**Background**

Laboratories that handle small liquid samples lose drops to the walls and caps of their tubes. A few seconds of spinning brings them down, but the shared large centrifuge is slow to reach and to load. Each bench needs its own corded digital mini centrifuge of the 4000 rpm class, with a see-through lid.

**Goals**

- Spin at least six snap-cap tubes of 1.5 or 2 ml at once (body 10.8 mm, rim 13 mm, 40 mm long).
- Also take single tubes of 0.5 ml (body 7.9, rim 10) and 0.2 ml (6.0 at the shoulder, rim 7, 17° cone), and two strips of eight 0.2 ml tubes at 9 mm pitch. Changing over needs no tools.
- Give at least 750 g at the tip of a 1.5 ml tube.
- Reach 90% of speed within 5 s, fully loaded.
- If the lid is opened during a run, cut the drive before the front gap reaches 5 mm, and stop the rotor within 5 s.
- Open with one thumb at no more than 15 N. The lid stays open by itself and survives 20 N at its edge.
- Stay in place when one full 2 ml tube is spun without a partner.
- Survive a hand leaning on the rotor with 40 N.
- Show the speed so that it can be read from 1 m.

**Constraints**

- At most 180 mm wide, 210 mm deep and 135 mm high, lid shut, without the cord; at most 1.5 kg.
- 110 V, 60 Hz, from a NEMA 1-15 outlet.
- Rooms at 4 to 40 °C. Wiped with water, neutral cleaner and, briefly, 70% ethanol.
- A 2 ml spill in the bowl must not reach parts at mains voltage.
- 20,000 a year. The maker is a plastics moulder with a small metal shop and an assembly line; it cannot emboss sheet or film.

---

### What the spin asks for

At 4000 rpm the rotor turns at 419 rad/s. For 750 g the tube's tip must run at a radius of at least 750 × 9.81 / 419² = 42 mm.

A full 2 ml tube weighs about 3 g, with its centre near 35 mm. Spun alone it pulls 0.0031 × 0.035 × 419² = 19 N, round and round, on a machine that may weigh only 15 N. That load, more than the speed, shapes the drive.

### Four choices that fix the layout

| Question | Option | At the brief's limits | Result |
|---|---|---|---|
| Tube angle, mouths at radius 19.7 | flat | tips at 60; a 40 mm tube has only 39 across the middle to slide in from | cannot be loaded |
| | 30° from upright | tips at 40: 710 g | too weak |
| | 45° | tips at 48: 860 g | taken |
| Motor | mains induction | cannot pass 3600 rpm at 60 Hz | out |
| | 12 V DC behind an isolated converter | 5000 rpm motor, pulsed down to 4000 | taken |
| Motor mount | bolted to the body | all 19 N reaches the case | walks |
| | floating on soft rubber | about 10 N reaches it | taken |
| Opened lid | electric bolt | needs its own release when the power is off | out |
| | switch that cuts and brakes | stops in about 2 s | taken |

The rotor sits in a bowl in the middle, under a domed lid. The control face slopes at the front, and the mains parts lie at the rear behind a partition.

### Holding the tubes

Eight holes of 11 mm fit round the angle rotor, in four opposite pairs. About 4.5 mm of material stands between neighbouring bores. Spinning tubes hang by their rims and lean on a ring under the skirt.

PCR strips are straight, so they get a rotor of their own with two rows of eight holes. Collared sleeves adapt the 11 mm holes to 0.5 and 0.2 ml tubes.

Either rotor drops on a brass hub. A cone of about 21° half-angle centres it without wedging, a 2.5 mm cross pin drives it, and a wing nut on an M6 stud holds it. Ramped teeth under the rotor turn it until the pin finds a notch. If it stands on the teeth it is 6.6 mm high, while the stud is only 6 mm proud when seated, so the nut finds no thread on a badly seated rotor.

### Letting the drive float

Motor, plate, hub and a rotor with one tube weigh about 0.15 kg. Three rubber bells of about 3 N/mm each put the critical speed at √(9000/0.15) = 245 rad/s, or 2300 rpm. At 4000 rpm about 52% of the imbalance comes through, or 10 N.

Three steel plates of 171 g each (7260 mm² × 3 mm) weigh down the base, and four suction feet grip the bench. The rotor clears the motor cover by 3 mm, the smallest gap around it. A hand that leans on the rotor brings the bells down on their washers after about 2 mm, at some 18 N. From there they stiffen, and at 3 mm the cover stops the rotor.

### Starting and stopping

The winding has 6 ohm, so a stalled motor would draw 2 A from a 0.85 A converter. The control limits it to 0.73 A. With about 0.023 N m/A and a loaded inertia near 6 × 10⁻⁵ kg m², 90% of speed takes at least 1.4 s; a soft start makes it about 2 s.

A pin in the dome passes through the rim and holds a changeover switch in. When the dome rises, the switch cuts the 12 V and shorts the motor. The braking time constant is 6 × 10⁻⁵ × 6 / 0.023² = 0.7 s, so the rotor is nearly still after 2 s. The switch does this without the controller.

### One thumb on the lid

The latch is an acetal leaf that rises from the base, with a barb that stands about 1.6 mm in a window of the dome. Pressing its ledge bends it back; I estimate 10 N to free the lid and 13 N at the end of its travel.

The dome swings 105°, past upright, and its weight keeps it there. Four heels then bear on pads 5 to 7 mm below the hinge axis. A 20 N push at the edge, 138 mm away, gives each ear 690 N mm. Through the pin hole, on 8 mm of depth, that is about 17 MPa if all four heels bear, and 35 if only two do, against a yield near 60 for polycarbonate. The 2 mm wall behind the ears is still to be worked out.

### Keeping spills from the mains

The motor cover is cemented to the bowl's floor, and its neck stands 12 mm above it. Whatever still falls down the shaft drips off a spigot onto the motor and its plate, and can drain by vents in the base's floor. The partition, between the two rear pillars, shields the mains bay from these drips; its ends are open for the leads, and over a bare floor a puddle could creep round them. So a sill 6 mm high closes each end, from the pillar to the base's wall, 14 mm below the leads. With the vents blocked, 2 ml that stays in the ballast's notch under the motor, about 1270 mm², stands 2000 / 1270 = 1.6 mm deep. A 2 mm sill guards the interlock pin's hole. One unbroken film covers display, lamp and key. The shop cannot emboss it, so the key is flat and shows through the clear film.

### Pieces, materials and processes

| Pieces | Material | Process | What it asks of the shape |
|---|---|---|---|
| Housing, base | ABS V0 | injection moulding | walls near 2.2, draft, cored bosses; slides for the housing's rear and hinge holes |
| Dome | PC | injection moulding, polished tool | even 2 mm wall, gate at the crown |
| Latch | acetal | injection moulding | parted in the plane of the leaf |
| Motor cover | ABS | injection moulding | no undercut |
| Two rotors | PA6-GF30 | injection moulding, fed on the axis | flats in the slanted holes, where the halves shut off |
| Wing nut | PA6-GF30 | moulded over a brass insert | about 2 mm round the insert |
| Adapters | PP | injection moulding | tapered bores |
| Hub | brass C360 | turning, cross drilling | cone and body in one chucking |
| Hinge and interlock pins | stainless 304 | cold heading (hinge), turning (interlock), knurling | stock wire |
| Motor plate, ballast | steel DC01 | stamping, zinc plating | round corners |
| Bells; feet | NR; NBR | rubber moulding | bells that strip; jaws for the feet's necks |
| Overlay | polyester film | die cutting | round corners |
| Three circuit boards | FR4 | etched, populated | clear room at the screws |

At 20,000 a year, moulds and press tools suit nearly every piece. Motor, converter, switches, display, cord, drive pin and screws are bought.

### Order of assembly

1. Pull the feet into the base; screw in ballast and power board.
2. Cement the cover into the housing; fit control board, overlay, lid switch, rocker and cord bush.
3. Join motor, plate, bells and hub, and hang them under the bowl.
4. Plug the leads, close the case with four screws, then press in the latch and screw it.
5. Fit rotor and nut. Press the interlock pin into the dome, and hang the dome on its hinge pin.
6. Test insulation, interlock, brake, speed and vibration.

### Check against the brief

- Six tubes: met, eight. Screw-cap tubes fit only every other place.
- Smaller tubes and strips, no tools: met, with bores of at least 8.0 mm for 7.9 and 6.1 for 6.0, strip holes at 9 mm pitch, and a wing nut.
- 750 g at a 1.5 ml tip: met at 4000 rpm, about 860 g; it takes 3740 rpm, so the control may run at most 6% slow. Tubes nearer the axis, as in the strips, get less.
- 90% of speed in 5 s: about 2 s, to be tested.
- Drive cut before 5 mm: met. The lever follows the pin for 3.3 mm, which is 3.8 mm at the front.
- Stop within 5 s: about 2 s, to be tested.
- Latch at 15 N: about 10 N, to be tested.
- Lid stays open: met, its weight passes over the hinge at 69° of the 105°. 20 N at its edge: 17 to 35 MPa in the ears, but a machine that nobody holds is likely to tip back first: 20 N × 0.2 m is 4 N m, against 11 N × 0.06 m, or 0.7 N m, from its weight. Whether the dome survives that fall is to be tested. The need stays open: the front feet must hold (4 − 0.7) / 0.12, or about 28 N, or the hinge must give way first.
- Unpaired tube: 10 N sideways, which 11 N of weight holds only with a friction of 0.9, so it rests on the suction; to be tested, also on the way through 2300 rpm. Nothing cuts the drive when the load is unbalanced; the control needs a vibration sensor for that before release.
- 40 N on the rotor: to be tested.
- Speed readable from 1 m: digits 9.1 mm high are, at 31 minutes of arc against some 20 needed. There is no speed sensor, so the control must work the speed out from the motor's voltage; to be tested.
- Size: met, 160 × 184 × 119 mm over the cord bush and the dome, of 180 × 210 × 135.
- Mass: met, 1.14 kg of 1.5, which leaves room for the converter.
- NEMA 1-15: met, by the 1-15P plug. 110 V, 60 Hz: not shown, as the converter isn't in the model yet; its input rating and its room on the power board must be settled.
- 4 to 40 °C and wiping: to be tested. Ethanol must not stand on the dome or the ABS.
- Spill: to be tested, also with the vents blocked. It can wet the 12 V motor, and the dome has no gasket.
- No embossing: met, the film is only die cut. 20,000 a year: cycle times, and who supplies boards and rubber, are to be worked out.

design.py (build123d, millimetres) builds the pieces and their assembly, and ends with product, the parts list, where each made piece names the folder of its shop programs. Its other words: bodies: what moves as one, the first standing still; joins: how the copies of a body hold; joints: a tree, each at 0 in the pose drawn; after: joints that move first; holds_by: the pair that keeps a setting, or hand, or load; stops: copies that meet at the end of a range; followers: pushed along until they touch; springs: their two ends; cables: drawn only; order: each copy with the way it comes from, and how far; show: about six seconds of the product at work; comes_out: pulls right out; beside: lies by the product; pushed: stays until it is moved on; limbs: a latch, tab or flap that bends as part of its piece; yearly: how many are made in a year; spec: the ratings, loads, sizes and flows of such a product. Part 1 of 2:

FILE: design.py
"""Digital mini centrifuge: 4000 rpm, eight microtubes or two PCR strips, 110 V."""
from functools import cache
from math import atan2, cos, degrees, radians, sin, sqrt, tan

from build123d import *


wall, flank, draft, play, root_r = 2.2, 2.5, 1, 0.2, 0.8  # flank is a leaning wall measured level

# Heights above the bench
z_floor, z_band, z_seam, z_skirt = 7, 11, 16, 17.8
z_shoulder, z_collar, z_deck, z_ledge, z_lip = 53.5, 56.5, 58.5, 62.5, 66
z_dish, dish_r = 57, 40  # the bowl's floor falls away from the motor cover, under the tubes' tips
z_boss = z_dish - wall - 10  # where the bosses under the bowl end
z_rotor = 76

# Half of the body's plan as (x, y, corner radius): console corner, console root, widest point, then the tail's root and corner
plan_foot = [(34.5, -101, 2), (37.5, -89, 2), (80, -11, 0), (39, 66, 4), (38, 78, 4)]
plan_top = [(34.5, -71, 2), (36, -64, 10), (73.5, 0, 0), (38, 63, 4), (37, 77.2, 4)]
bowl_r, lip_r, collar_r, relief_angle = 58.3, 63.6, 66.3, 47

# Console, in its own plane
panel_slope = atan2(z_shoulder - z_skirt, plan_top[0][1] - plan_foot[0][1])
panel = Plane((0, plan_foot[0][1], z_skirt), (1, 0, 0), (0, -sin(panel_slope), cos(panel_slope)))
overlay_size, overlay_at, overlay_r, film = (64, 39.5), (0, 25.7), 3.5, 0.15
display_size, display_at = (30, 14, 7.2), (0, 31.8)
lamp_at, lamp_d, key_at, key_d, key_travel = (22.3, 33), 3, (22.3, 24.3), 7.6, 0.25
key_hole = 9.6  # the film flexes over this opening
board_t, board_depth = 1.6, film + display_size[2]
control_size, control_at = (62, 34), (0, 25.5)
control_holes = [(x, y) for x in (-28, 28) for y in (11.5, 39)]

# Rear wall, in its own plane
rear = Plane((0, plan_foot[4][1], z_skirt), (-1, 0, 0), (0, z_shoulder - z_skirt, plan_foot[4][1] - plan_top[4][1]))
rocker_at, rocker_hole, rocker_swing = (-17, 25.5), (19.8, 12.9), 24  # the cut-out for panels of 2 to 3; receptacles pass over the converter
bush_at, bush_d, bush_flats, cord_d = (18, 25.5), 12.7, 11.5, 6.8

# Inside the rocker switch, from its pivot: the paddle's stem tips a see-saw blade, and a sprung plunger snaps over the blade's fulcrum
paddle_half, paddle_drop, stem_d, stem_ball_d, well_depth, tag_pitch = 7.2, 1, 4, 5, 10, 7
blade_size, blade_t, blade_depth, blade_tilt, bead_r = (6.1, 4, 4.3), 0.5, 8.5, 15, 0.4
plunger_d, plunger_length, coil_wire, coil_fitted, coil_free, coil_turns = 2.6, 4, 0.4, 6, 7.5, 8
toggle_angle = radians(blade_tilt + rocker_swing / 2)
stem_depth = blade_depth * sin(radians(blade_tilt)) / sin(toggle_angle)  # to the centre of its ball end
coil_depth = (blade_depth * cos(radians(blade_tilt)) - blade_t - plunger_d / 2) / cos(toggle_angle) + plunger_d / 2 - plunger_length

# Dome, hinge and interlock: opening cuts the motor's supply and shorts it, which brakes the rotor; nothing bolts the dome
dome_r, dome_wall, dome_sink = 68, 2, 12.3
tab_w, tab_drop, catch_w, catch_z = 15, 2.2, 5.4, (-0.5, 2.2)
hinge_y, z_hinge, hinge_d, lid_swing = 71.5, 63, 3, 105
lug_x, lug_t, ear_t, ear_step, ear_hole, ear_r, heel, heel_flat = 22, 4, 4, 4.35, 3.25, 4, 8, 2.5
outer_lug_x, lug_r, knurl_d = lug_x + 2 * ear_step, 5, 3.3
ears = [x + step for x in (-lug_x, lug_x) for step in (-ear_step, ear_step)]
heel_rise = heel_flat * tan(radians(lid_swing - 90))  # the open dome's heels lie flat on their pads
stop_y = hinge_y + (heel - heel_flat) * cos(radians(lid_swing)) - ear_r * sin(radians(lid_swing))
pin_d, pin_r, pin_turn, pin_grip, pin_boss_d, z_pin_top = 3, 60.6, -36, 4.5, 7.4, 71
pin_length, z_sill = 19, z_ledge + 2
pin_point, pin_tip_d = 7, 1  # the pin swings in on an arc: its long point finds the hole and clears it
interlock = Rot(0, 0, pin_turn) * Pos(0, -pin_r)
switch_size, switch_holes = (26, 24), [(-9, 19), (9, 19)]
switch_at, lever_root, lever_swing = (0, 14.5), (0, 15.5, z_boss + 7.4), 12  # switch and board stand clear of drips from the pin

# Latch
latch_y, latch_w, z_latch_top, notch_w = -62.8, 13.6, 64.8, 16.6
z_latch, latch_root, latch_hole, leaf_t, head_t, latch_travel, catch_play = 21, 9.5, 8, 2.8, 2, 2.2, 0.45  # the leaf spring
latch_foot, foot_taper, tower_size = (14.6, 5.6), 2, (19, 10.2)  # the latch's foot and the tower that takes it
z_thumb, thumb_t, thumb_reach = 57.8, 1.9, 8.2
ramp_start, barb_reach = 1.4, 3.7  # from the middle of the leaf

# Drive
motor_d, motor_length, motor_boss_d, motor_pitch, motor_tags, shaft_d, shaft_length, shaft_flat = 27.7, 32.6, 10, 17, 22, 3.17, 15, 1.2
plate_t, mount_r, mount_ear_r, z_motor = 1.5, 24, 10.5, 51
bell_r, bell_t, bell_h, post_drop = 7.2, 1.2, 5.6, 7.5  # isolator, and how far its post ends under the plate
z_post = z_motor - post_drop
z_hub, hub_d, hub_bore, set_screw_z = z_motor + 5, 11, 3.2, 5
cone_top_d, cone_h, seat_gap, stud_d, stud_h, relief_d, relief_h = 7.2, 5, 1.5, 6, 7.5, 4.8, 1.6
hub_h = z_rotor - seat_gap - cone_h - z_hub
dowel_d, dowel_length, dowel_hole = 2.5, 16, 2.48  # the hole is reamed under size: only its grip holds the spinning pin
z_dowel = z_motor + shaft_length + dowel_d / 2  # the drive pin rests on the shaft's end, and so sets the rotor's height

# Motor cover
cover_r = 30
cover_neck_r, cover_h, cover_hole_r, spigot_r, spigot_h = 17, 12, 12, 13.5, wall + 0.5

# Rotors, from the face that the nut bears on
well_r, well_h, rim_r, rim_h, shelf_r, shelf_h, skirt_r, skirt_h = 12.8, 8, 28.6, 25.5, 33, 22.8, 42.7, 14
rotor_wall, funnel_t, socket_r, socket_h, stud_hole, ramp_angle = 2.5, 3.5, 8.6, 14.2, 6.8, 42
places, tube_hole, tube_flat, tube_r, tube_angle, lead_in = 8, 11, 4, 19.7, 45, 0.5  # hole for 1.5 and 2 ml tubes; screw caps take every other place
tube_z = well_h + (tube_r - well_r) * tan(radians(tube_angle))
pcr_hole, pcr_straight, pcr_cone = 6.2, 9, 17  # a 0.2 ml tube hangs by its rim of 7, its cone just clear
strip_pitch, strip_y, strip_length, strip_flat, strip_lead_in = 9, 21.5, 75, 3.1, 0.2  # 0.2 ml PCR strips
cradle_length, cradle_faces = 13.5, (2.2, 5.1)  # along the tubes, and outward from their axes
sleeve_d, collar_d, collar_t, adapter_length = 10.8, 13, 1.2, 14
wing_span, wing_gap, wing_t, wing_h, nut_h = 20, 7.4, 4, 18, 9.5  # the wings stand 10 proud of the well, for the fingers
wing_bevel = 3.2  # their corners stay under the tubes' way into either rotor
nut_boss_d, insert_d, insert_length = 13, 8.5, 7

# Base
partition_y, partition_t, end_sill_h, pillar_r = 26.5, 1.3, 6, 5.4
pillars = [(-46, -24.5), (46, -24.5), (-42, partition_y), (42, partition_y)]
feet, foot_r, foot_neck = [(x, y) for x in (-40, 40) for y in (-71.5, 50)], 13, 6
ballast_size, ballast_y, ballast_t, ballast_count = (124, 73), -17.5, 3, 3
ballast_holes, motor_notch = [(-32, 2), (32, 2), (0, -40)], 36
power_size, power_y, z_power = (68, 42), 50, 14.5
power_holes = [(x, y) for x in (-28, 28) for y in (-16.5, 16.5)]

# Screw bosses, and the places where leads plug into the boards
boss_d, pilot, small_boss_d, small_pilot, small_depth, washer_d, washer_t = 5.8, 2.3, 4.6, 1.75, 5.5, 12, 1
plug_pitch, motor_plug_pitch, mains_pitch = 2.5, 2, 7.92
control_plugs = {"supply": (-17, 13.5), "lid": (9, 20.5), "motor": (10, 13.5)}
mains_plug, rocker_pads, output_plug, switch_plug = (-21, 14), [(4, 14), (12, 14)], (28.5, -7.25), (-plug_pitch, 22.5)

ON_BASE = (Align.CENTER, Align.CENTER, Align.MIN)
flip = Rot(180, 0, 0)
on_control = panel.location * Pos(0, 0, -board_depth)
on_switch = interlock * Pos(0, 0, z_boss)
on_power = Pos(0, power_y, z_power + board_t)
on_rocker, on_bush = rear.location * Pos(*rocker_at), rear.location * Pos(*bush_at)
on_paddle, on_blade = on_rocker * Rot(0, -rocker_swing / 2, 0), on_rocker * Pos(0, 0, -blade_depth) * Rot(0, blade_tilt, 0)
on_plunger = on_paddle * Pos(0, 0, -coil_depth)
on_plug = Pos(-190, 142)
mounts = list(PolarLocations(mount_r, 3, start_angle=-90))
tube_places = [turn * Pos(tube_r, 0, tube_z) * Rot(0, -tube_angle, 0) for turn in PolarLocations(0, places)]
strip_places = [turn * Pos(strip_y, (k - (places - 1) / 2) * strip_pitch, strip_y - well_r) * Rot(0, -tube_angle, 0)
                for turn in PolarLocations(0, 2) for k in range(places)]


def outline(*points):
    """A polygon; a third number rounds that corner."""
    with BuildSketch() as sketch:
        Polygon(*[p[:2] for p in points], align=None)
        for x, y, radius in (p for p in points if len(p) > 2 and p[2]):
            fillet(sketch.vertices().sort_by_distance((x, y, 0))[0], radius)
    return sketch.sketch


def turned(*points):
    """A solid of revolution about z from (radius, height) points."""
    with BuildPart() as part:
        with BuildSketch(Plane.XZ):
            add(outline(*points))
        revolve(axis=Axis.Z)
    return part.part


def boss(d, height, hole=0, depth=0):
    """A drafted boss that ends at z = 0 and has its root toward -z, with a blind hole."""
    bore = [(0, -depth), (hole / 2 - depth * tan(radians(draft / 2)), -depth), (hole / 2, 0)] if hole else [(0, 0)]
    return turned(*bore, (d / 2, 0), (d / 2 + height * tan(radians(draft * 0.6)), -height), (0, -height))


def oblong(size, z, height, taper):
    """A round-ended prism that narrows from the height z; a negative height points down."""
    with BuildPart() as part:
        with BuildSketch(Plane.XY.offset(z)):
            SlotOverall(*size)
        extrude(amount=height, taper=taper)
    return part.part


def plan(z, inset=0):
    """The body's outline at the height z."""
    t = max(z - z_skirt, 0) / (z_shoulder - z_skirt)
    rows = [[a + (b - a) * t for a, b in zip(p, q)] for p, q in zip(plan_foot, plan_top)]
    nose, root, widest, tail, back = [(x, y) for x, y, _ in rows]
    with BuildSketch() as sketch:
        with BuildLine():
            Polyline((0, nose[1]), nose, root)
            ThreePointArc(root, widest, tail)
            Polyline(tail, back, (0, back[1]))
            mirror(about=Plane.YZ)
        make_face()
        if inset:
            offset(amount=-inset, kind=Kind.INTERSECTION)
        for k, way in ((0, -1), (1, 1), (3, 1), (4, -1)):
            x, y, radius = rows[k]
            corners = sketch.vertices().sort_by(lambda v: abs(abs(v.X) - x + inset) + abs(v.Y - y - (inset if y < 0 else -inset)))
            fillet(corners[:2], max(radius + way * inset, 0.6))
    return sketch.sketch


def body(*levels):
    """The plan lofted through (height, inset) levels."""
    with BuildPart() as part:
        for z, inset in levels:
            with BuildSketch(Plane.XY.offset(z)):
                add(plan(z, inset))
        loft(ruled=True)
    return part.part


def hinge_pads(inset=0):
    """The pads that stop the open dome, or with an inset the room in them"""
    inner, outer = lug_x - ear_step - ear_t / 2, outer_lug_x + lug_t / 2 - 0.3
    with BuildPart() as pads:
        with BuildSketch(Plane.XY.offset(z_hinge - ear_r - 1 - inset)), Locations((0, stop_y - 6 - inset / 2)), GridLocations(inner + outer, 1, 2, 1):
            Rectangle(outer - inner - 2 * inset, 12 - inset)
        extrude(amount=-5.5, taper=-draft)
    return pads.part


@cache
def housing_room():
    under_deck, under_dish, under_ledge = z_deck - wall, z_dish - wall, z_ledge - 2
    with BuildPart() as room:
        add(body((z_seam - 1, wall / 2), (z_skirt, wall / 2 + 0.05)))
        add(body((z_skirt, flank), (z_shoulder - wall, flank)))
        add(turned((0, z_boss), (0, under_deck), (cover_r + 1, under_deck), (dish_r, under_dish), (bowl_r - 1.6, under_dish, 8.5), (bowl_r + 1.7, z_lip - 2.4), (lip_r - wall, z_lip - 2.4),
                   (lip_r - 1.9, under_ledge), (collar_r - 2.6, under_ledge, 0.6), (collar_r - 0.8, z_shoulder - wall - 0.5), (collar_r - 0.8, z_boss)))
        add(hinge_pads(wall))
        with Locations(*[Pos(x, y) for x, y in pillars], *[interlock * Pos(x, y) for x, y in switch_holes]):
            add(Pos(0, 0, z_boss) * flip * boss(boss_d, 16, pilot, under_dish - z_boss), mode=Mode.SUBTRACT)
        with Locations(*mounts):
            add(Pos(0, 0, z_post) * flip * boss(boss_d, 16, pilot, under_deck - z_post), mode=Mode.SUBTRACT)
        # Seats for the control board: they rise straight to the wall, so that the core draws
        climb = (board_depth - 1) * tan(panel_slope)
        for x, y in control_holes:
            with BuildSketch(panel.offset(-board_depth)), Locations((x, y)):
                RectangleRounded(small_boss_d, small_boss_d, 1.5)
            with BuildSketch(panel.offset(-1)), Locations((x, y + climb / 2)):
                RectangleRounded(small_boss_d + 0.3, small_boss_d + climb + 0.3, 1.5)
            loft(mode=Mode.SUBTRACT)
    return room.part


def lug_holes():  # the shank slips through all four lugs; only the knurl bites, in the outer right one
    slip, step = hinge_d / 2 + 0.05, outer_lug_x - lug_x
    return [Pos(side * (lug_x - lug_t / 2 - play), hinge_y, z_hinge) * Rot(0, 90 * side, 0) * turned((0, 0), (slip, 0), (slip, step), (d / 2, step), (d / 2, 80), (0, 80))
            for side, d in ((-1, ear_hole), (1, knurl_d - 0.05))]


@cache
def rim_notches():
    """The room in the rim for the latch, and for the interlock pin over a sill that keeps the ledge's drips out of its hole."""
    with BuildPart() as notches:
        with BuildSketch(Plane.XY.offset(z_collar - 6)), Locations((0, latch_y)):
            Rectangle(notch_w - play, head_t + 2 * latch_travel - 0.3)
        extrude(amount=17, taper=-draft * 0.6)
        with BuildSketch(Plane.XY.offset(z_collar)), Locations((0, latch_y - 5)):
            Rectangle(notch_w + 0.6, 6)
        extrude(amount=10, taper=-draft)
        with BuildSketch(Plane(interlock).offset(z_sill)):
            Rectangle(pin_d + 2.4, 12)
        extrude(amount=5, taper=-draft)
    return notches.part


@cache
def core_openings():
    """Display, lamp and key, whose lower sides fall straight behind the face so that the core draws, and the interlock pin's hole."""
    fall = board_depth * tan(panel_slope + radians(draft))
    with BuildPart() as openings:
        for (x, y), width, height, radius in ((display_at, display_size[0] + 1, display_size[1] + 1, 0.5), *[(at, d, d, d / 2 - 0.1) for at, d in ((lamp_at, lamp_d + 2 * play), (key_at, key_hole))]):
            for depth, longer, wider in ((0, 0, 0), (board_depth, fall, 0.4)):
                with BuildSketch(panel.offset(-depth)), Locations((x, y - longer / 2)):
                    RectangleRounded(width + wider, height + longer, radius + wider / 2)
            loft(ruled=True)
        add(interlock * Pos(0, 0, z_sill) * boss(pin_d + 1, 10))
    return openings.part


def rear_openings():  # rocker switch, and a cord bush that its flats keep from turning
    with BuildPart() as openings:
        with BuildSketch(rear.offset(-flank - 0.1)):
            with Locations(bush_at):
                Circle(bush_d / 2 + 0.1)
                Rectangle(2 * bush_d, bush_flats + play, mode=Mode.INTERSECT)
            with Locations(rocker_at):
                Rectangle(*rocker_hole)
        extrude(amount=30)
    return openings.part


@cache
def moulded_housing():
    with BuildPart() as housing:
        add(body((z_seam, 0), (z_skirt, 0.05), (z_shoulder, 0)))
        fillet(housing.edges().group_by(Axis.Z)[-1], 1.8)
        # Bowl, the lip inside the dome, the ledge under it, and the cove
        add(turned((0, z_boss), (0, z_deck), (cover_r + 1, z_deck, 10), (dish_r, z_dish, 30), (bowl_r - 3, z_dish, 7), (bowl_r, z_lip, 1.2),
                   (lip_r - 0.4, z_lip, 1), (lip_r + play, z_ledge), (collar_r, z_ledge), (collar_r + 1.3, z_shoulder), (collar_r + 1.3, z_boss)))
        fillet(housing.edges().filter_by(GeomType.CIRCLE).filter_by(lambda e: abs(e.radius - collar_r - 1.3) < 0.01).group_by(Axis.Z)[-1], 2.8)
        # Finger relief under the front of the dome
        with BuildSketch(Plane.XZ.rotated((0, 0, -90 - relief_angle))):
            Polygon((collar_r - 1.3, z_ledge + play), (collar_r + 1, z_collar), (collar_r + 1, z_ledge + play), align=None)
        revolve(axis=Axis.Z, revolution_arc=2 * relief_angle, mode=Mode.SUBTRACT)
        # Four hinge lugs
        with BuildPart():
            with BuildSketch(Plane.XY.offset(z_shoulder - 1)), Locations(*[(side * x, hinge_y - 0.6) for side in (-1, 1) for x in (lug_x, outer_lug_x)]):
                Rectangle(lug_t + 0.3, 2 * lug_r + 1.4)
            lugs = extrude(amount=z_hinge + lug_r + 1 - z_shoulder, taper=draft * 0.7)
            fillet(lugs.edges().filter_by(Axis.X).group_by(Axis.Z)[-1], lug_r)
        add(hinge_pads())
        add(housing_room(), mode=Mode.SUBTRACT)
        add([*lug_holes(), rim_notches(), core_openings(), rear_openings()], mode=Mode.SUBTRACT)
        # Opening for the motor cover's spigot
        with Locations((0, 0, z_deck)):
            Cylinder(spigot_r + play / 2, 3 * wall, mode=Mode.SUBTRACT)
        # The overlay's recess
        with BuildSketch(panel), Locations(overlay_at):
            RectangleRounded(overlay_size[0] + 2 * play, overlay_size[1] + 2 * play, overlay_r + play)
        extrude(amount=-film, mode=Mode.SUBTRACT)
    return housing.part


def make_housing():
    with BuildPart() as housing:
        add(moulded_housing())
        with Locations(*[on_control * Pos(x, y) for x, y in control_holes]):  # drilled
            Cylinder(small_pilot / 2, small_depth, align=ON_BASE, mode=Mode.SUBTRACT)
    return housing.part


def pillar(inset=0):
    """A hollow screw pillar of the base, or with an inset the room in it."""
    top, lean = pillar_r - inset * 0.75, (z_boss - z_floor) * tan(radians(draft))
    return turned((0, z_floor), (top + lean, z_floor), (top, z_boss - inset), (0, z_boss - inset))


def tower_room(more=0):
    """The room for the screw under the latch's socket."""
    return Pos(0, latch_y) * oblong([size - 4 + 2 * more for size in tower_size], z_latch - wall + more, z_floor + wall - z_latch - more, -draft)


@cache
def make_base():
    z_inside, z_mouth = z_floor + wall, z_latch + latch_root
    with BuildPart() as base:
        add(body((z_floor, 5.5), (z_band, 0.15), (z_seam, 0)))
        add(body((z_seam, wall / 2 + play), (z_skirt - play, wall / 2 + play + 0.05)))
        add(body((z_inside, 6.2), (z_band + 1.1, wall + 0.25), (z_skirt, wall + 0.1)), mode=Mode.SUBTRACT)
        # Pillars, the latch's tower, and bosses for power board and ballast
        with Locations(*pillars):
            add(pillar())
        add(Pos(0, latch_y) * oblong(tower_size, z_mouth, z_floor + 1 - z_mouth, -draft))
        with Locations(*[(x, y + power_y, z_power) for x, y in power_holes]):
            add(boss(small_boss_d, z_power - z_inside, small_pilot, z_power - z_inside))
        fillet(base.faces().filter_by_position(Axis.Z, z_inside - 0.01, z_inside + 0.01).sort_by(SortBy.AREA)[-1].inner_wires().edges().filter_by(lambda e: e.length > boss_d), root_r)
        stack = ballast_count * ballast_t - 0.5
        with Locations(*[(x, y, z_inside + stack) for x, y in ballast_holes]):
            add(boss(boss_d, stack, pilot, stack))
        # The partition shuts the mains bay off from what drips down the shaft
        span, z_top = pillars[3][0], z_dish - wall - 0.5
        with BuildPart():
            with BuildSketch(Plane.XY.offset(z_top)), Locations((0, partition_y)):
                Rectangle(2 * span, partition_t)
            extrude(amount=z_floor + 1 - z_top, taper=-draft * 0.6)
            with Locations((0, partition_y, z_boss - 1)), GridLocations(2 * span, 1, 2, 1):
                add(flip * boss(2 * pillar_r - 2, 12), mode=Mode.SUBTRACT)
        # Past the pillars, a sill under the leads keeps a puddle out of the mains bay; it ends within the base's wall
        with BuildPart():
            with BuildSketch(Plane.XY.offset(z_inside + end_sill_h)), Locations((0, partition_y)):
                Rectangle(4 * span, partition_t)
            extrude(amount=z_floor + 1 - z_inside - end_sill_h, taper=-draft * 0.6)
            add(body((z_floor, 6.2), (z_band + 1.1, wall / 2 + play), (z_seam, wall / 2 + play)), mode=Mode.INTERSECT)
        # Rooms and holes for the screws; the latch's socket is 0.04 tight, and has a lead-in
        with Locations(*pillars):
            add(pillar(wall), mode=Mode.SUBTRACT)
        add(tower_room(), mode=Mode.SUBTRACT)
        with Locations((0, latch_y)):
            add(oblong([size - 0.04 for size in latch_foot], z_mouth, -latch_root, foot_taper), mode=Mode.SUBTRACT)
            add(oblong([size + 1.6 for size in latch_foot], z_mouth, -1.6, 30), mode=Mode.SUBTRACT)
        with Locations(*[(x, y, z_boss) for x, y in pillars], (0, latch_y, z_latch)):
            Cylinder(1.6, 3 * wall, mode=Mode.SUBTRACT)
        # Holes for the feet; vents and drain under the motor
        with Locations(*[(x, y, z_floor) for x, y in feet]):
            add(turned((0, 0), (foot_neck / 2 + 0.6, 0), (foot_neck / 2, 0.6), (foot_neck / 2, wall), (0, wall)), mode=Mode.SUBTRACT)
        with BuildSketch(Plane.XY.offset(z_floor)), GridLocations(5, 1, 6, 1):
            SlotOverall(18, 2, rotation=90)
        extrude(amount=wall, mode=Mode.SUBTRACT)
    return base.part


def ball(radius):
    """A sphere about the dome's centre."""
    with BuildPart() as part, Locations((0, 0, -dome_sink)):
        Sphere(radius)
    return part.part


@cache
def make_dome():
    y, z = hinge_y, z_hinge - z_ledge
    with BuildPart() as hollow:
        add(ball(dome_r - dome_wall))
        # The interlock pin's boss
        with Locations(interlock * Pos(0, 0, z_pin_top - pin_grip - z_ledge) * flip):
            add(boss(pin_boss_d, 25), mode=Mode.SUBTRACT)
            Cylinder(pin_d / 2 - 0.01, 2 * pin_grip)
    with BuildPart() as dome:
        add(ball(dome_r))
        # The rim, and the catch tab that hangs below it
        with BuildSketch(Plane.XZ):
            add(outline((-dome_r, 0), (-tab_w / 2 - 0.5, 0), (-tab_w / 2, -tab_drop, 0.8), (tab_w / 2, -tab_drop, 0.8), (tab_w / 2 + 0.5, 0), (dome_r, 0), (dome_r, dome_r), (-dome_r, dome_r)))
        extrude(amount=dome_r, both=True, mode=Mode.INTERSECT)
        with Locations((0, dome_r / 2, -tab_drop)):
            Box(2 * tab_w, 2 * dome_r, 2 * tab_drop, mode=Mode.SUBTRACT)
        # Hinge ears, in turn with the lugs, with the heels that stop the open dome
        for x in ears:
            with BuildPart():
                with BuildSketch(Plane.YZ):
                    add(outline((y - 16, 0), (y - 5, 0), (y - ear_r, z - ear_r), (y + heel - heel_flat, z - ear_r), (y + heel, z - ear_r + heel_rise),
                                (y + heel - play, z - 1, 1), (y + 2.5, z + ear_r, 4), (y - 16, z + 13)))
                extrude(amount=2 * lug_x, both=True)
                with BuildSketch(Plane.XY.offset(z - ear_r)), Locations((x, y)):
                    Rectangle(ear_t, 40)
                extrude(amount=20, taper=draft, mode=Mode.INTERSECT)
        add(hollow.part, mode=Mode.SUBTRACT)
        with Locations((0, y, z)):
            Cylinder(ear_hole / 2, 4 * lug_x, rotation=(0, 90, 0), mode=Mode.SUBTRACT)
        # Catch window, and the pip at the crown
        with Locations((0, -dome_r, catch_z[0])):
            Box(catch_w, 12, catch_z[1] - catch_z[0], align=ON_BASE, mode=Mode.SUBTRACT)
        with Locations((0, 0, dome_r - dome_sink)):
            Cylinder(2, 0.6)
    return dome.part


def latch_cores():
    """The screw's pilot hole in the latch's foot, and a cored hole on each side of it."""
    return [Pos(x, 0, latch_hole) * boss(pilot - 0.15, latch_hole) for x in (-4, 0, 4)]


@cache
def make_latch():
    root, head, neck = leaf_t / 2, head_t / 2, z_thumb - z_latch
    top, barb = z_latch_top - z_latch, z_ledge + catch_z[0] + catch_play - z_latch
    with BuildPart() as latch:
        with BuildSketch(Plane.YZ):
            add(outline((root, latch_root), (head, neck), (head, top), (-head, top, 0.6), (-head, neck), (-root, latch_root)))
        extrude(amount=latch_w / 2, both=True)
        # The tapered foot takes the leaf's moment in the base's socket; the screw only keeps it down
        add(oblong(latch_foot, latch_root, -latch_root, foot_taper))
        add(latch_cores(), mode=Mode.SUBTRACT)
        # Thumb ledge
        with BuildPart() as thumb:
            with BuildSketch(Plane.XY.offset(neck)):
                with BuildLine():
                    left, right = (-latch_w / 2 + 0.15, 2.8 - thumb_reach), (latch_w / 2 - 0.15, 2.8 - thumb_reach)
                    Polyline(left, (-latch_w / 2, 0), (latch_w / 2, 0), right)
                    ThreePointArc(left, (0, -thumb_reach), right)
                make_face()
            extrude(amount=thumb_t)
            with BuildSketch(Plane.XZ), Locations((0, neck + thumb_t / 2)):
                Rectangle(2 * latch_w, thumb_t)
            extrude(amount=thumb_reach + 1, taper=draft, mode=Mode.INTERSECT)
        # Barb: a ramp above, a square catch below, and a narrow nose that finds the window
        with BuildPart():
            with BuildSketch(Plane.YZ):
                Polygon((0, barb), (-barb_reach, barb), (-barb_reach, barb + 0.25), (-ramp_start, top), (0, top), align=None)
            extrude(amount=catch_w, both=True)
            with BuildSketch(Plane.XZ), Locations((0, barb)):
                Rectangle(catch_w - 0.6, 10)
            extrude(amount=barb_reach + 1, taper=15, mode=Mode.INTERSECT)
    return latch.part


@cache
def make_cover():  # cemented all round; its spigot passes through the bowl's floor and ends as a drip edge
    roof = cover_h - 1.8
    return turned((cover_r, 0), (cover_r - 0.1, 1.5, 0.6), (cover_neck_r + 2.2, 4.5, 9), (cover_neck_r, cover_h, 1.2), (cover_hole_r + 0.2, cover_h, 0.6),
                  (cover_hole_r, -spigot_h), (spigot_r, -spigot_h), (spigot_r + 0.2, roof, 0.5), (cover_neck_r - 1.4, roof, 0.5), (cover_neck_r + 0.6, 3, 9), (cover_r - 4.6, 0.9), (cover_r - 4.5, 0))


def hub_seat():
    """The room for the hub in either rotor. Four notches take its drive pin, and the pointed teeth between them turn the rotor into line.
    The teeth are longer than the stud's thread: on a rotor that isn't home, the nut finds none."""
    on_cone = lambda d: (d / 2, -seat_gap - cone_h * (d - cone_top_d) / (hub_d - cone_top_d))
    pin, half = z_dowel - z_rotor, dowel_d / 2 + 0.15
    flare = half + (socket_h + pin - 0.8) * tan(radians(ramp_angle))
    notch = [(half - 0.05, pin + half + 0.1, 0.8), (half, pin - 0.8), (flare, -socket_h)]
    with BuildPart() as seat:
        add(turned((0, 0), (stud_hole / 2, 0), on_cone(stud_hole), on_cone(hub_d + 0.3), (hub_d / 2 + 0.3, -socket_h), (0, -socket_h)))
        for plane in (Plane.XZ, Plane.YZ):
            with BuildSketch(plane):
                add(outline(*notch, *[(-p[0], *p[1:]) for p in reversed(notch)]))
            extrude(amount=socket_r + 1, both=True)
    return seat.part


def socket():
    return turned((0, -1), (socket_r + 1.4, -1), (socket_r + 1.4, -rotor_wall), (socket_r + 0.2, -rotor_wall, root_r), (socket_r, -socket_h), (0, -socket_h))


def tube_bore(d, through, flat, lead=0, cone=0):
    """A hole along -z with a lead-in, and a PCR tube's cone below it. Flats on its flanks let the mould's halves draw past each other"""
    end = [(d / 2 - cone * tan(radians(pcr_cone / 2)), -through - cone)] if cone else []
    mouth = [(d / 2, -lead), (d / 2 + lead + 1.2, 1.2)] if lead else [(d / 2, 1.2)]
    with BuildPart() as bore:
        add(turned((0, -through - cone), *end, (d / 2, -through), *mouth, (0, 1.2)))
        with Locations((0, 0, -through)):
            Box(flat, d + 0.04, through + 1, align=ON_BASE)
    return bore.part


@cache
def make_angle_rotor():
    slope, back = tan(radians(tube_angle)), funnel_t / cos(radians(tube_angle))
    funnel = lambda r: well_h + (r - well_r) * slope
    tube_top = lambda r: tube_z + (tube_hole / 2 + 0.1) / sin(radians(tube_angle)) - (r - tube_r) / slope
    ring = rim_r + 1.6  # the ring under the shelf, which the spinning tubes lean on
    with BuildPart() as rotor:
        add(turned((0, 0), (well_r - 0.5, 0, 1), (well_r, well_h, 1), (rim_r - 2.4, funnel(rim_r - 2.4), 2), (rim_r - 1.4, rim_h, 1.3), (rim_r + 1.4, rim_h, 1.3),
                   (rim_r + 1.8, shelf_h, 0.4), (shelf_r, shelf_h, 2), (skirt_r - 0.1, skirt_h + 1.6, 1), (skirt_r, skirt_h), (skirt_r - 2, skirt_h),
                   (ring + 2, shelf_h - 2.6, 0.6), (ring + 1.6, tube_top(ring + 1.6), 0.4), (ring, tube_top(ring)), (ring - 0.2, funnel(ring - 0.2) - back, 0.5),
                   (well_r + rotor_wall, funnel(well_r + rotor_wall) - back, 2), (well_r + rotor_wall - 0.5, -rotor_wall, 2), (0, -rotor_wall)))
        add(socket())
        add(hub_seat(), mode=Mode.SUBTRACT)
        with Locations(*tube_places):
            add(tube_bore(tube_hole, funnel_t + 2, tube_flat, lead_in), mode=Mode.SUBTRACT)
    return rotor.part


def by_tube(down, out):
    """A point of the strip rotor's section: so far down a tube's axis from its mouth, and so far outward from that axis."""
    return strip_y + (out + down) / sqrt(2), strip_y - well_r + (out - down) / sqrt(2)


strip_underside = [by_tube(cradle_length, cradle_faces[1]), by_tube(cradle_length, cradle_faces[0]), by_tube(rotor_wall, cradle_faces[0]),
                   (well_r + rotor_wall * (sqrt(2) - 1), -rotor_wall, 4)]


@cache
def make_strip_rotor():  # each wing turns down into a grooved cradle, in which the spinning tubes lie
    half = [(well_r, 0, 2), (*by_tube(0, cradle_faces[1]), 1.5), *strip_underside]
    with BuildPart() as rotor:
        with BuildSketch(Plane.XZ):
            add(outline(*half, *[(-p[0], *p[1:]) for p in reversed(half)]))
        extrude(amount=strip_length, both=True)
        with BuildSketch(Plane.XY.offset(-rotor_wall)):
            Rectangle(2 * strip_length, strip_length)
        extrude(amount=strip_y, taper=draft, mode=Mode.INTERSECT)
        add(socket())
        add(hub_seat(), mode=Mode.SUBTRACT)
        with Locations(*strip_places):
            add(tube_bore(pcr_hole, pcr_straight, strip_flat, strip_lead_in, cradle_length + 1 - pcr_straight), mode=Mode.SUBTRACT)
    return rotor.part


@cache
def make_nut():
    tip = wing_span / 2 - 0.6
    half = [(wing_span / 2, 0), (tip, wing_h - wing_bevel, 3), (tip - wing_bevel, wing_h, 1.5), (wing_gap / 2 + 0.2, wing_h, 1), (wing_gap / 2, nut_h - 0.5)]
    with BuildPart() as nut:
        with BuildSketch(Plane.XZ):
            add(outline(*half, *[(-p[0], *p[1:]) for p in reversed(half)]))
        extrude(amount=wing_t, both=True)
        add(oblong((wing_span - 0.2, wing_t), 0, wing_h + 1, draft), mode=Mode.INTERSECT)
        # Boss round the moulded-in M6 insert, and the pip on its top
        add(turned((0, 0), (nut_boss_d / 2, 0), (nut_boss_d / 2 - 0.2, nut_h, 2), (1.2, nut_h), (1.1, nut_h + 0.5), (0, nut_h + 0.5)))
        Cylinder(insert_d / 2, insert_length, align=ON_BASE, mode=Mode.SUBTRACT)
    return nut.part


def adapter(*bore):
    """A sleeve with the outside of a 1.5 ml tube, standing on its collar"""
    return turned(*bore, (min(bore[-1][0] + 1.8, sleeve_d / 2 - 0.2), adapter_length), (sleeve_d / 2 - 0.1, 10), (sleeve_d / 2, collar_t), (collar_d / 2, collar_t), (collar_d / 2, 0))


def make_large_adapter():  # hole 8.1 for 0.5 ml tubes
    return adapter((4.12 + lead_in, 0), (4.12, lead_in), (4, adapter_length))


def make_small_adapter():  # straight under the rim of a 0.2 ml tube, then its cone
    bore = pcr_hole / 2
    return adapter((bore + strip_lead_in, 0), (bore + 0.04, lead_in), (bore - 0.05, pcr_straight), (bore - (adapter_length - pcr_straight) * tan(radians(pcr_cone / 2)), adapter_length))


hub_length, hub_edge, reamed, drilled = hub_h + cone_h + stud_h, 0.5, z_dowel - z_hub, hub_bore - 0.1
hub_profile = [(stud_d / 2 - hub_edge, hub_length), (stud_d / 2, hub_length - hub_edge), (stud_d / 2, hub_h + cone_h), (cone_top_d / 2, hub_h + cone_h), (hub_d / 2, hub_h), (hub_d / 2, 0)]
bore_depth = reamed + 0.7 + 0.3 * drilled  # to the drill's point


@cache
def make_hub():
    with BuildPart() as hub:
        add(turned((hub_bore / 2, 0), (hub_bore / 2, reamed), (drilled / 2, reamed), (drilled / 2, reamed + 0.7), (0, bore_depth), (0, hub_length), *hub_profile))
        # Thread relief, the drive pin's hole, and the M3 hole for the set screw
        with BuildSketch(Plane.XY.offset(hub_h + cone_h)):
            Circle(stud_d)
            Circle(relief_d / 2, mode=Mode.SUBTRACT)
        extrude(amount=relief_h, mode=Mode.SUBTRACT)
        with Locations((0, 0, z_dowel - z_hub)):
            Cylinder(dowel_hole / 2, 2 * hub_d, rotation=(90, 0, 0), mode=Mode.SUBTRACT)
        with Locations((0, 0, set_screw_z)):
            Cylinder(1.5, hub_d, rotation=(0, 90, 0), align=ON_BASE, mode=Mode.SUBTRACT)
    return hub.part


plate_holes = [(motor_boss_d + 0.2, 0, 0), (3.4, -motor_pitch / 2, 0), (3.4, motor_pitch / 2, 0)] + [(2 * bell_r, at.position.X, at.position.Y) for at in mounts]
plate_outline = [(p.position.X, p.position.Y, mount_ear_r) for p in PolarLocations(mount_r + 2 * mount_ear_r, 3, start_angle=-90)]
ballast_front, ballast_back, ballast_x = ballast_y - ballast_size[1] / 2, ballast_y + ballast_size[1] / 2, ballast_size[0] / 2
ballast_half = [(ballast_x, ballast_front, 14), (ballast_x, ballast_back, 8), (motor_notch / 2, ballast_back, 4), (motor_notch / 2, -motor_notch / 2, 12)]
ballast_outline = ballast_half + [(-x, y, r) for x, y, r in reversed(ballast_half)]
ballast_punches = [(boss_d + 0.6, x, y) for x, y in ballast_holes] + [(14, x, y) for x, y in pillars[:2]]


def flat(shape, holes, thickness):
    """A flat piece with round holes (d, x, y)."""
    with BuildPart() as part:
        with BuildSketch():
            add(shape)
            for d, x, y in holes:
                with Locations((x, y)):
                    Circle(d / 2, mode=Mode.SUBTRACT)
        extrude(amount=thickness)
    return part.part


def rounded(size, at, radius):
    """The corners of a rounded rectangle."""
    return [(at[0] + i * size[0] / 2, at[1] + j * size[1] / 2, radius) for i, j in ((-1, -1), (1, -1), (1, 1), (-1, 1))]


def make_motor_plate():
    return flat(outline(*plate_outline), plate_holes, plate_t)


def make_ballast():
    return flat(outline(*ballast_outline), ballast_punches, ballast_t)


def make_overlay():
    return flat(outline(*rounded(overlay_size, overlay_at, overlay_r)), [], film)


def make_control_board():
    return flat(outline(*rounded(control_size, control_at, 0)), [(2.4, x, y) for x, y in control_holes], board_t)


def make_power_board():
    return flat(outline(*rounded(power_size, (0, 0), 0)), [(2.4, x, y) for x, y in power_holes], board_t)


def make_switch_board():
    return flat(outline(*rounded(switch_size, switch_at, 0)), [(3.2, x, y) for x, y in switch_holes], board_t)


def make_foot():  # a suction cup; its tail pulls the head through the base
    neck, z_head = foot_neck / 2, z_floor + wall
    return turned((0, 3.4), (5, 3, 8), (foot_r - 0.8, 0), (foot_r, 0), (foot_r, 0.7), (6.2, 5, 1), (6, z_floor), (neck, z_floor),
                  (neck, z_head), (neck + 0.8, z_head), (neck + 0.8, z_head + 0.6), (1.7, z_head + 4), (1.5, z_head + 11, 0.8), (0, z_head + 11))


def make_isolator():
    """A thin bell of 45 Shore A between a sleeve on the post and a grooved rim in the plate. It gives about 3 N/mm each way,
    so the drive passes its critical speeds under 2500 rpm and then runs self-centred."""
    bore, sleeve, inner, lip = boss_d / 2, boss_d / 2 + 1.1, bell_r - bell_t, bell_r + bell_t
    top, rim = z_deck - wall - z_motor, plate_t + bell_t
    return turned((bore, -post_drop), (sleeve, -post_drop), (sleeve, -bell_h, 0.4), (bell_r, -bell_h, 2), (bell_r, -bell_t), (lip, -bell_t, 0.5), (lip, 0), (bell_r, 0),
                  (bell_r, plate_t), (lip, plate_t), (lip, rim, 0.5), (inner, rim), (inner, bell_t - bell_h, 0.8), (sleeve, bell_t - bell_h, 0.8), (sleeve, top), (bore, top))


hinge_length = 2 * outer_lug_x + lug_t + 0.2
hinge_profile = [(0, 1.2), (2.1, 1.2), (2.5, 0.8), (2.5, 0), (knurl_d / 2, 0), (knurl_d / 2, 0.5 - lug_t), (hinge_d / 2, -lug_t),
                 (hinge_d / 2, 1.2 - hinge_length), (hinge_d / 2 - 0.6, -hinge_length), (0, -hinge_length)]
pin_profile = [(0, 0), (pin_d / 2 - 0.3, 0), (pin_d / 2, -0.3), (pin_d / 2, pin_point - pin_length), (pin_tip_d / 2, -pin_length), (0, -pin_length)]


def make_hinge_pin():  # the knurl under the head is drawn plain
    return turned(*hinge_profile)


def make_interlock_pin():  # the knurl at its top is drawn plain
    return turned(*pin_profile)


# Bought parts
def make_screw(d, length, head_d, head_h, point):
    return turned((0, head_h), (head_d / 2, head_h, head_h / 2), (head_d / 2, 0), (d / 2, 0), (d / 2, point - length), (max(d / 2 - point, 0.25), -length), (0, -length))


def make_set_screw():
    return turned((0, -1.2), (0.8, -1.2), (0.8, 0), (1.5, 0), (1.5, -3.64), (1.15, -4), (0, -4))


def make_dowel():
    r, end = dowel_d / 2, dowel_length
    return turned((0, 0), (r - 0.25, 0), (r, 0.25), (r, end - 0.25), (r - 0.25, end), (0, end))


def make_washer():
    return turned((1.6, 0), (washer_d / 2, 0), (washer_d / 2, washer_t), (1.6, washer_t))


def make_insert():  # a knurled mould-in insert, drawn plain
    return turned((stud_d / 2, 0), (insert_d / 2, 0), (insert_d / 2, -insert_length), (stud_d / 2, -insert_length))


def make_motor():
    with BuildPart() as motor:
        add(turned((0, -8), (shaft_d / 2 + 0.02, -8), (shaft_d / 2 + 0.02, 2.6), (motor_boss_d / 2, 2.6), (motor_boss_d / 2, 0), (motor_d / 2, 0, 1),
                   (motor_d / 2, -motor_length), (motor_boss_d / 2, -motor_length), (motor_boss_d / 2, -motor_length - 2.2), (0, -motor_length - 2.2)))
        with GridLocations(motor_pitch, 1, 2, 1):
            Cylinder(1.5, 10, mode=Mode.SUBTRACT)
        with Locations((0, 0, -motor_length - 2)), GridLocations(motor_tags, 1, 2, 1):
            Box(0.5, 2.8, 4)
    return motor.part


def make_shaft():
    with BuildPart() as shaft:
        add(turned((0, -7.9), (shaft_d / 2, -7.9), (shaft_d / 2, shaft_length), (0, shaft_length)))
        with Locations((shaft_flat + 1, 0, 5)):
            Box(2, shaft_d, shaft_length, align=ON_BASE, mode=Mode.SUBTRACT)
    return shaft.part


def make_display():
    with BuildPart() as display:
        Box(*display_size, align=ON_BASE)
        with BuildSketch(Plane.XY.offset(display_size[2])), GridLocations(7, 1, 4, 1):
            for y in (-4, 0, 4):
                with Locations((y * 0.08, y)):
                    SlotOverall(3.2, 0.8)
            for x, y in ((-2, -2), (2, -2), (-2, 2), (2, 2)):
                with Locations((x + y * 0.08, y)):
                    SlotOverall(3.4, 0.8, rotation=85)
            with Locations((2.8, -4)):
                Circle(0.45)
        extrude(amount=-1, mode=Mode.SUBTRACT)
    return display.part


def make_lamp():
    return turned((0, 0), (1.9, 0), (1.9, 3), (lamp_d / 2 - 0.05, 3), (lamp_d / 2 - 0.05, board_depth - 0.4, 1.3), (0, board_depth - 0.4))


def make_key_switch():
    with BuildPart() as switch:
        Box(6, 6, 3.5, align=ON_BASE)
        with Locations((0, 0, 2 - key_travel)):
            Cylinder(1.8, 3, align=ON_BASE, mode=Mode.SUBTRACT)
    return switch.part


def make_start_key():  # a crowned cap, right under the film
    top = board_depth - film
    return turned((0, 2), (1.75, 2), (1.75, 4.5), (key_d / 2, 4.5), (key_d / 2, top - 0.6, 0.5), (1.2, top), (0, top))


def make_lid_switch():
    y, z = lever_root[1], lever_root[2] - z_boss
    with BuildPart() as switch:
        with Locations((0, y - 5.2, 0)):
            Box(5.8, 12.8, 6.5, align=ON_BASE)
        with Locations((0, y, 6.5)), GridLocations(4.9, 1, 2, 1):
            Box(0.9, 2.4, z + 0.9 - 6.5, align=ON_BASE)
        with Locations((0, y, z)):
            Cylinder(0.45, 5.8, rotation=(0, 90, 0), mode=Mode.SUBTRACT)
    return switch.part


def make_lid_lever():
    with BuildPart() as lever:
        Cylinder(0.4, 5.8, rotation=(0, 90, 0))
        with Locations((0, -9, z_pin_top - pin_length - lever_root[2] - 0.15)):
            Box(3.8, 18, 0.3)
    return lever.part


def make_rocker_switch():
    ledge = paddle_half * sin(radians(rocker_swing / 2)) + paddle_drop * cos(radians(rocker_swing / 2))
    cradle = well_depth - blade_depth
    with BuildPart() as switch:
        Box(21, 15, 2, align=ON_BASE)
        with Locations((0, 0, -5.5)):
            Box(19, 12.7, 11)
        with BuildSketch(Plane.XZ):  # snap legs
            leg = [(rocker_hole[0] / 2 - 0.05, -0.8), (rocker_hole[0] / 2 - 0.05, -flank - 0.1), (rocker_hole[0] / 2 + 0.5, -flank - 0.1), (9, -8)]
            add(outline(*leg, *[(-x, z) for x, z in reversed(leg)]))
        extrude(amount=2.5, both=True)
        with Locations((0, 0, -14)), GridLocations(tag_pitch, 1, 2, 1):
            Box(0.8, 4.8, 6)
        Box(17, 10.4, 2 * ledge, mode=Mode.SUBTRACT)  # its floor stops the paddle both ways
        Cylinder(1.05, 12, rotation=(90, 0, 0), mode=Mode.SUBTRACT)
        # The blade's well: the fixed contact and a rest, and between them the cradle on the other tag; drawn in one with the case
        with Locations((0, 0, -well_depth)):
            Box(blade_size[0] + 4, stem_ball_d + 1, well_depth, align=ON_BASE, mode=Mode.SUBTRACT)
            with GridLocations(tag_pitch, 1, 2, 1):
                Cylinder(1, cradle - blade_size[0] / 2 * sin(radians(blade_tilt)), align=ON_BASE)
            Box(1, blade_size[1], cradle - 0.15, align=ON_BASE)
        with Locations((0, 0, -blade_depth)):
            Cylinder(bead_r + 0.02, blade_size[1], rotation=(90, 0, 0), mode=Mode.SUBTRACT)
    return switch.part


def make_rocker():
    with BuildPart() as rocker:
        with BuildSketch(Plane.XZ):
            add(outline((-paddle_half, -paddle_drop), (paddle_half, -paddle_drop), (7.4, 4, 0.5), (0, 2.8, 10), (-7.4, 4, 0.5)))
        extrude(amount=5, both=True)
        Cylinder(1, 11.6, rotation=(90, 0, 0))
        # The stem, bored for spring and plunger
        with Locations((0, 0, -stem_depth)):
            Cylinder(stem_d / 2, stem_depth, align=ON_BASE)
            Sphere(stem_ball_d / 2)
        with Locations((0, 0, -well_depth)):
            Cylinder(plunger_d / 2 + 0.05, well_depth - coil_depth + coil_fitted, align=ON_BASE, mode=Mode.SUBTRACT)
    return rocker.part


def make_rocker_spring():
    r = plunger_d / 2
    return turned((r - coil_wire, 0), (r, 0), (r, coil_fitted), (r - coil_wire, coil_fitted))

def make_rocker_plunger():
    with BuildPart() as plunger, Locations((0, 0, plunger_d / 2 - plunger_length)):
        Cylinder(plunger_d / 2, plunger_length - plunger_d / 2, align=ON_BASE)
        Sphere(plunger_d / 2)
    return plunger.part


def make_contact_blade():  # it rocks on a coined bead, and its upturned ends take the stem between them
    with BuildPart() as blade:
        Box(*blade_size, align=ON_BASE)
        with Locations((0, 0, blade_t)):
            Box(blade_size[0] - 2 * blade_t, *blade_size[1:], align=ON_BASE, mode=Mode.SUBTRACT)
        Cylinder(bead_r, blade_size[1], rotation=(90, 0, 0))
    return blade.part


def make_bush():
    bore, neck, inner = cord_d / 2, bush_d / 2, -flank - 0.1
    with BuildPart() as bush:
        add(turned((bore, 6), (neck - 1.5, 6), (neck - 1, 2), (neck + 1, 2, 0.5), (neck + 1, 0), (neck, 0), (neck, inner), (neck + 0.6, inner), (neck - 0.5, -7), (bore, -7)))
        with Locations((0, 0, -4)), GridLocations(1, bush_flats + 4, 1, 2):
            Box(2 * bush_d, 4, 8, mode=Mode.SUBTRACT)
    return bush.part


def make_plug():  # NEMA 1-15P; the wide neutral blade keeps switch and fuse in the live core
    with BuildPart() as plug:
        with BuildSketch():
            add(outline((0, -5), (0, 5), (-14, 6, 8), (-22, 12, 4), (-34, 12, 1), (-34, -12, 1), (-22, -12, 4), (-14, -6, 8)))
        extrude(amount=14)
        for side, width in ((-1, 6.3), (1, 7.9)):
            with Locations((-42, side * 12.7 / 2, 7)):
                Box(16, 1.5, width)
    return plug.part


if __name__ == "__main__":
    screw, small_screw = make_screw(2.9, 9.5, 5.5, 2.4, 2.3), make_screw(2.2, 6.5, 4.2, 1.8, 1.7)
    motor_screw, washer, foot, isolator, ballast = make_screw(3, 5, 5.6, 2.4, 0.36), make_washer(), make_foot(), make_isolator(), make_ballast()
    large_adapter, small_adapter, adapter_rows = make_large_adapter(), make_small_adapter(), GridLocations(collar_d + 1, collar_d + 1, 2, places // 2)
    z_ballast = z_floor + wall + ballast_count * ballast_t
    assembly = Compound(children=[
        Pos() * make_base(),  # Base-1
        Pos() * make_housing(),  # Housing-1
        Pos(0, 0, z_ledge) * make_dome(),  # Dome-1
        Pos(hinge_length / 2, hinge_y, z_hinge) * Rot(0, 90, 0) * make_hinge_pin(),  # Hinge pin-1
        interlock * Pos(0, 0, z_pin_top) * make_interlock_pin(),  # Interlock pin-1
        Pos(0, latch_y, z_latch) * make_latch(),  # Latch-1
        Pos(0, 0, z_deck) * make_cover(),  # Motor cover-1
        Pos(0, 0, z_rotor) * make_angle_rotor(),  # Angle rotor-1
        Pos(0, 0, z_rotor) * make_nut(),  # Rotor nut-1
        Pos(0, 0, z_rotor) * flip * make_insert(),  # Nut insert-1
        Pos(0, 0, z_hub) * make_hub(),  # Hub-1
        Pos(0, dowel_length / 2, z_dowel) * Rot(90, 0, 0) * make_dowel(),  # Drive pin-1
        Pos(shaft_flat + 4, 0, z_hub + set_screw_z) * Rot(0, 90, 0) * make_set_screw(),  # Set screw-1
        Pos(0, 0, z_motor) * make_motor(),  # Motor-1
        Pos(0, 0, z_motor) * make_shaft(),  # Motor shaft-1
        Pos(0, 0, z_motor) * make_motor_plate(),  # Motor plate-1
        *[Pos(side * motor_pitch / 2, 0, z_motor + plate_t) * motor_screw for side in (-1, 1)],  # Motor screw
        *[at * Pos(0, 0, z_motor) * isolator for at in mounts],  # Isolator
        *[at * Pos(0, 0, z_post) * flip * washer for at in mounts],  # Mount washer
        *[at * Pos(0, 0, z_post - washer_t) * flip * screw for at in mounts],  # Mount screw
        panel.location * Pos(0, 0, -film) * make_overlay(),  # Overlay-1
        on_control * Pos(0, 0, -board_t) * make_control_board(),  # Control board-1
        on_control * Pos(*display_at) * make_display(),  # Display-1
        on_control * Pos(*lamp_at) * make_lamp(),  # Lamp-1
        on_control * Pos(*key_at) * make_key_switch(),  # Key switch-1
        on_control * Pos(*key_at) * make_start_key(),  # Start key-1
        *[on_control * Pos(x, y, -board_t) * flip * small_screw for x, y in control_holes],  # Control screw
        on_switch * Pos(0, 0, -board_t) * make_switch_board(),  # Switch board-1
        on_switch * make_lid_switch(),  # Lid switch-1
        interlock * Pos(lever_root) * make_lid_lever(),  # Lid switch lever-1
        *[on_switch * Pos(x, y, -board_t) * flip * screw for x, y in switch_holes],  # Switch screw
        on_power * Pos(0, 0, -board_t) * make_power_board(),  # Power board-1
        *[on_power * Pos(x, y) * small_screw for x, y in power_holes],  # Power screw
        on_rocker * make_rocker_switch(),  # Power switch-1
        on_paddle * make_rocker(),  # Rocker-1
        on_plunger * make_rocker_spring(),  # Rocker spring-1
        on_plunger * make_rocker_plunger(),  # Rocker plunger-1
        on_blade * make_contact_blade(),  # Contact blade-1
        on_bush * make_bush(),  # Cord bush-1
        on_plug * make_plug(),  # Plug-1
        *[Pos(0, 0, z_floor + wall + k * ballast_t) * ballast for k in range(ballast_count)],  # Ballast
        *[Pos(x, y, z_ballast) * washer for x, y in ballast_holes],  # Ballast washer
        *[Pos(x, y, z_ballast + washer_t) * screw for x, y in ballast_holes],  # Ballast screw
        *[Pos(x, y, z_boss - wall) * flip * screw for x, y in pillars],  # Case screw
        Pos(0, latch_y, z_latch - wall) * flip * screw,  # Latch screw-1
        *[Pos(x, y) * foot for x, y in feet],  # Foot
        Pos(0, 120, socket_h) * Rot(0, 0, 90) * make_strip_rotor(),  # Strip rotor-1
        *[Pos(-59, 80) * Rot(0, 0, -20) * at * large_adapter for at in adapter_rows],  # Large adapter
        *[Pos(59, 80) * Rot(0, 0, 20) * at * small_adapter for at in adapter_rows],  # Small adapter
    ])


def made(folder, material, finish, **more):
    return {"folder": folder, "material": material, "finish": finish, **more}


def bought(name, finish, grams, **more):
    return {"bought": name, "finish": finish, "grams": grams, **more}


def copies(name, count):
    return [f"{name}-{k + 1}" for k in range(count)]


def spot(place, *point):
    return (place * Pos(*point)).position


def lead(colour, *stations, d=1.4):
    """A wire through (place, direction) stations."""
    return {"d": d, "finish": f"{colour} plastic", "through": [["frame", at, way] for at, way in stations]}


def put(names, *way, travel=30):
    return {"put": names if isinstance(names, list) else [names], "from": list(way), "travel": travel}


up, down, out, inward = (0, 0, 1), (0, 0, -1), tuple(panel.z_dir), tuple(-panel.z_dir)
stud_thread = {"male": True, "d": stud_d, "pitch": 1, "from": [0, 0, hub_h + cone_h + relief_h], "to": [0, 0, hub_h + cone_h + stud_h]}
motor_taps = [{"male": False, "d": 3, "pitch": 0.5, "from": [x, 0, 0], "to": [x, 0, -5]} for x in (-motor_pitch / 2, motor_pitch / 2)]
latch_swing = degrees(atan2(latch_travel, z_latch_top - z_latch - latch_root - 1))
nut_turns, rotor_lift = 360 * (stud_h - seat_gap), socket_h + stud_h - seat_gap
accessories = ["Strip rotor-1", *copies("Large adapter", places), *copies("Small adapter", places)]
control_pad = lambda plug, along: spot(on_control, control_plugs[plug][0] + along, control_plugs[plug][1], -board_t)
rocker_tag = lambda k: spot(on_rocker, tag_pitch * (0.5 - k), 0, -17)
cord_end, forward, backward = spot(on_bush, 0, 0, -7), (0, -1, 0), (0, 1, 0)
wires = []  # the leads end in plugs and in insulated receptacles 20 long, which are left out
for k, side in enumerate((-1, 1)):
    wires += [  # cord to power board, with slack to plug it in the open case, the fused live to the rocker and back, 12 V round the partition's end, and the motor
        lead(("white", "black")[k], (cord_end + (1.2 * side, 0, 0), forward), (cord_end + (2 * side, -26, 2), forward), (cord_end + (7 * side, -31, 2), (side, 0, 0)),
             (cord_end + (12 * side, -26, 2), backward), ((mains_plug[0] + k * mains_pitch, power_y + mains_plug[1], 34), down), (spot(on_power, mains_plug[0] + k * mains_pitch, mains_plug[1], 0), down), d=2),
        lead("black", (rocker_tag(k), forward), ((rocker_tag(k).X, 46, 43.5), forward), ((8 - 2 * k, 42 - 3 * k, 43.5), (-1, 0, 0)), ((3 - 3 * k, 54, 43), backward),
             ((rocker_pads[1 - k][0] - 4, 63, 34), down), (spot(on_power, *rocker_pads[1 - k], 0), down), d=2),
        lead(("red", "black")[k], (spot(on_power, output_plug[0], output_plug[1] + k * plug_pitch, 0), up), ((40, 39 + 2 * k, 30), (1, 0, 0)), ((52 + 2 * k, 26, 30), forward),
             ((26 + 2 * k, -22, 30), (-1, -2, 0)), ((-12, -46 - 2 * k, 25), (-1, -1, 0)), (control_pad("supply", k * plug_pitch), out)),
        lead(("red", "black")[k], (control_pad("motor", k * motor_plug_pitch), inward), ((13 + 2 * k, -68, 21), backward), ((14 + 2 * k, -54, 23), backward),
             ((24 * (k - 0.5), -22, 25), backward), ((24 * (k - 0.5), -12, 18), down), ((motor_tags * (k - 0.5), 0, z_motor - motor_length - 3.5), backward))]
for k, colour in enumerate(("red", "yellow", "blue")):  # lid switch: supply, motor, brake
    wires.append(lead(colour, (control_pad("lid", k * plug_pitch), inward), ((12 + 2 * k, -68, 26), backward), ((10 + 2 * k, -52 + 2 * k, 29), (-1, 1, 0)), ((-12, -42 + 2 * k, 29), (-1, 0, 0)),
                      (spot(on_switch, switch_plug[0] + k * plug_pitch, switch_plug[1], -board_t), up)))
thumb = (0, latch_y - thumb_reach, z_thumb + thumb_t / 2)
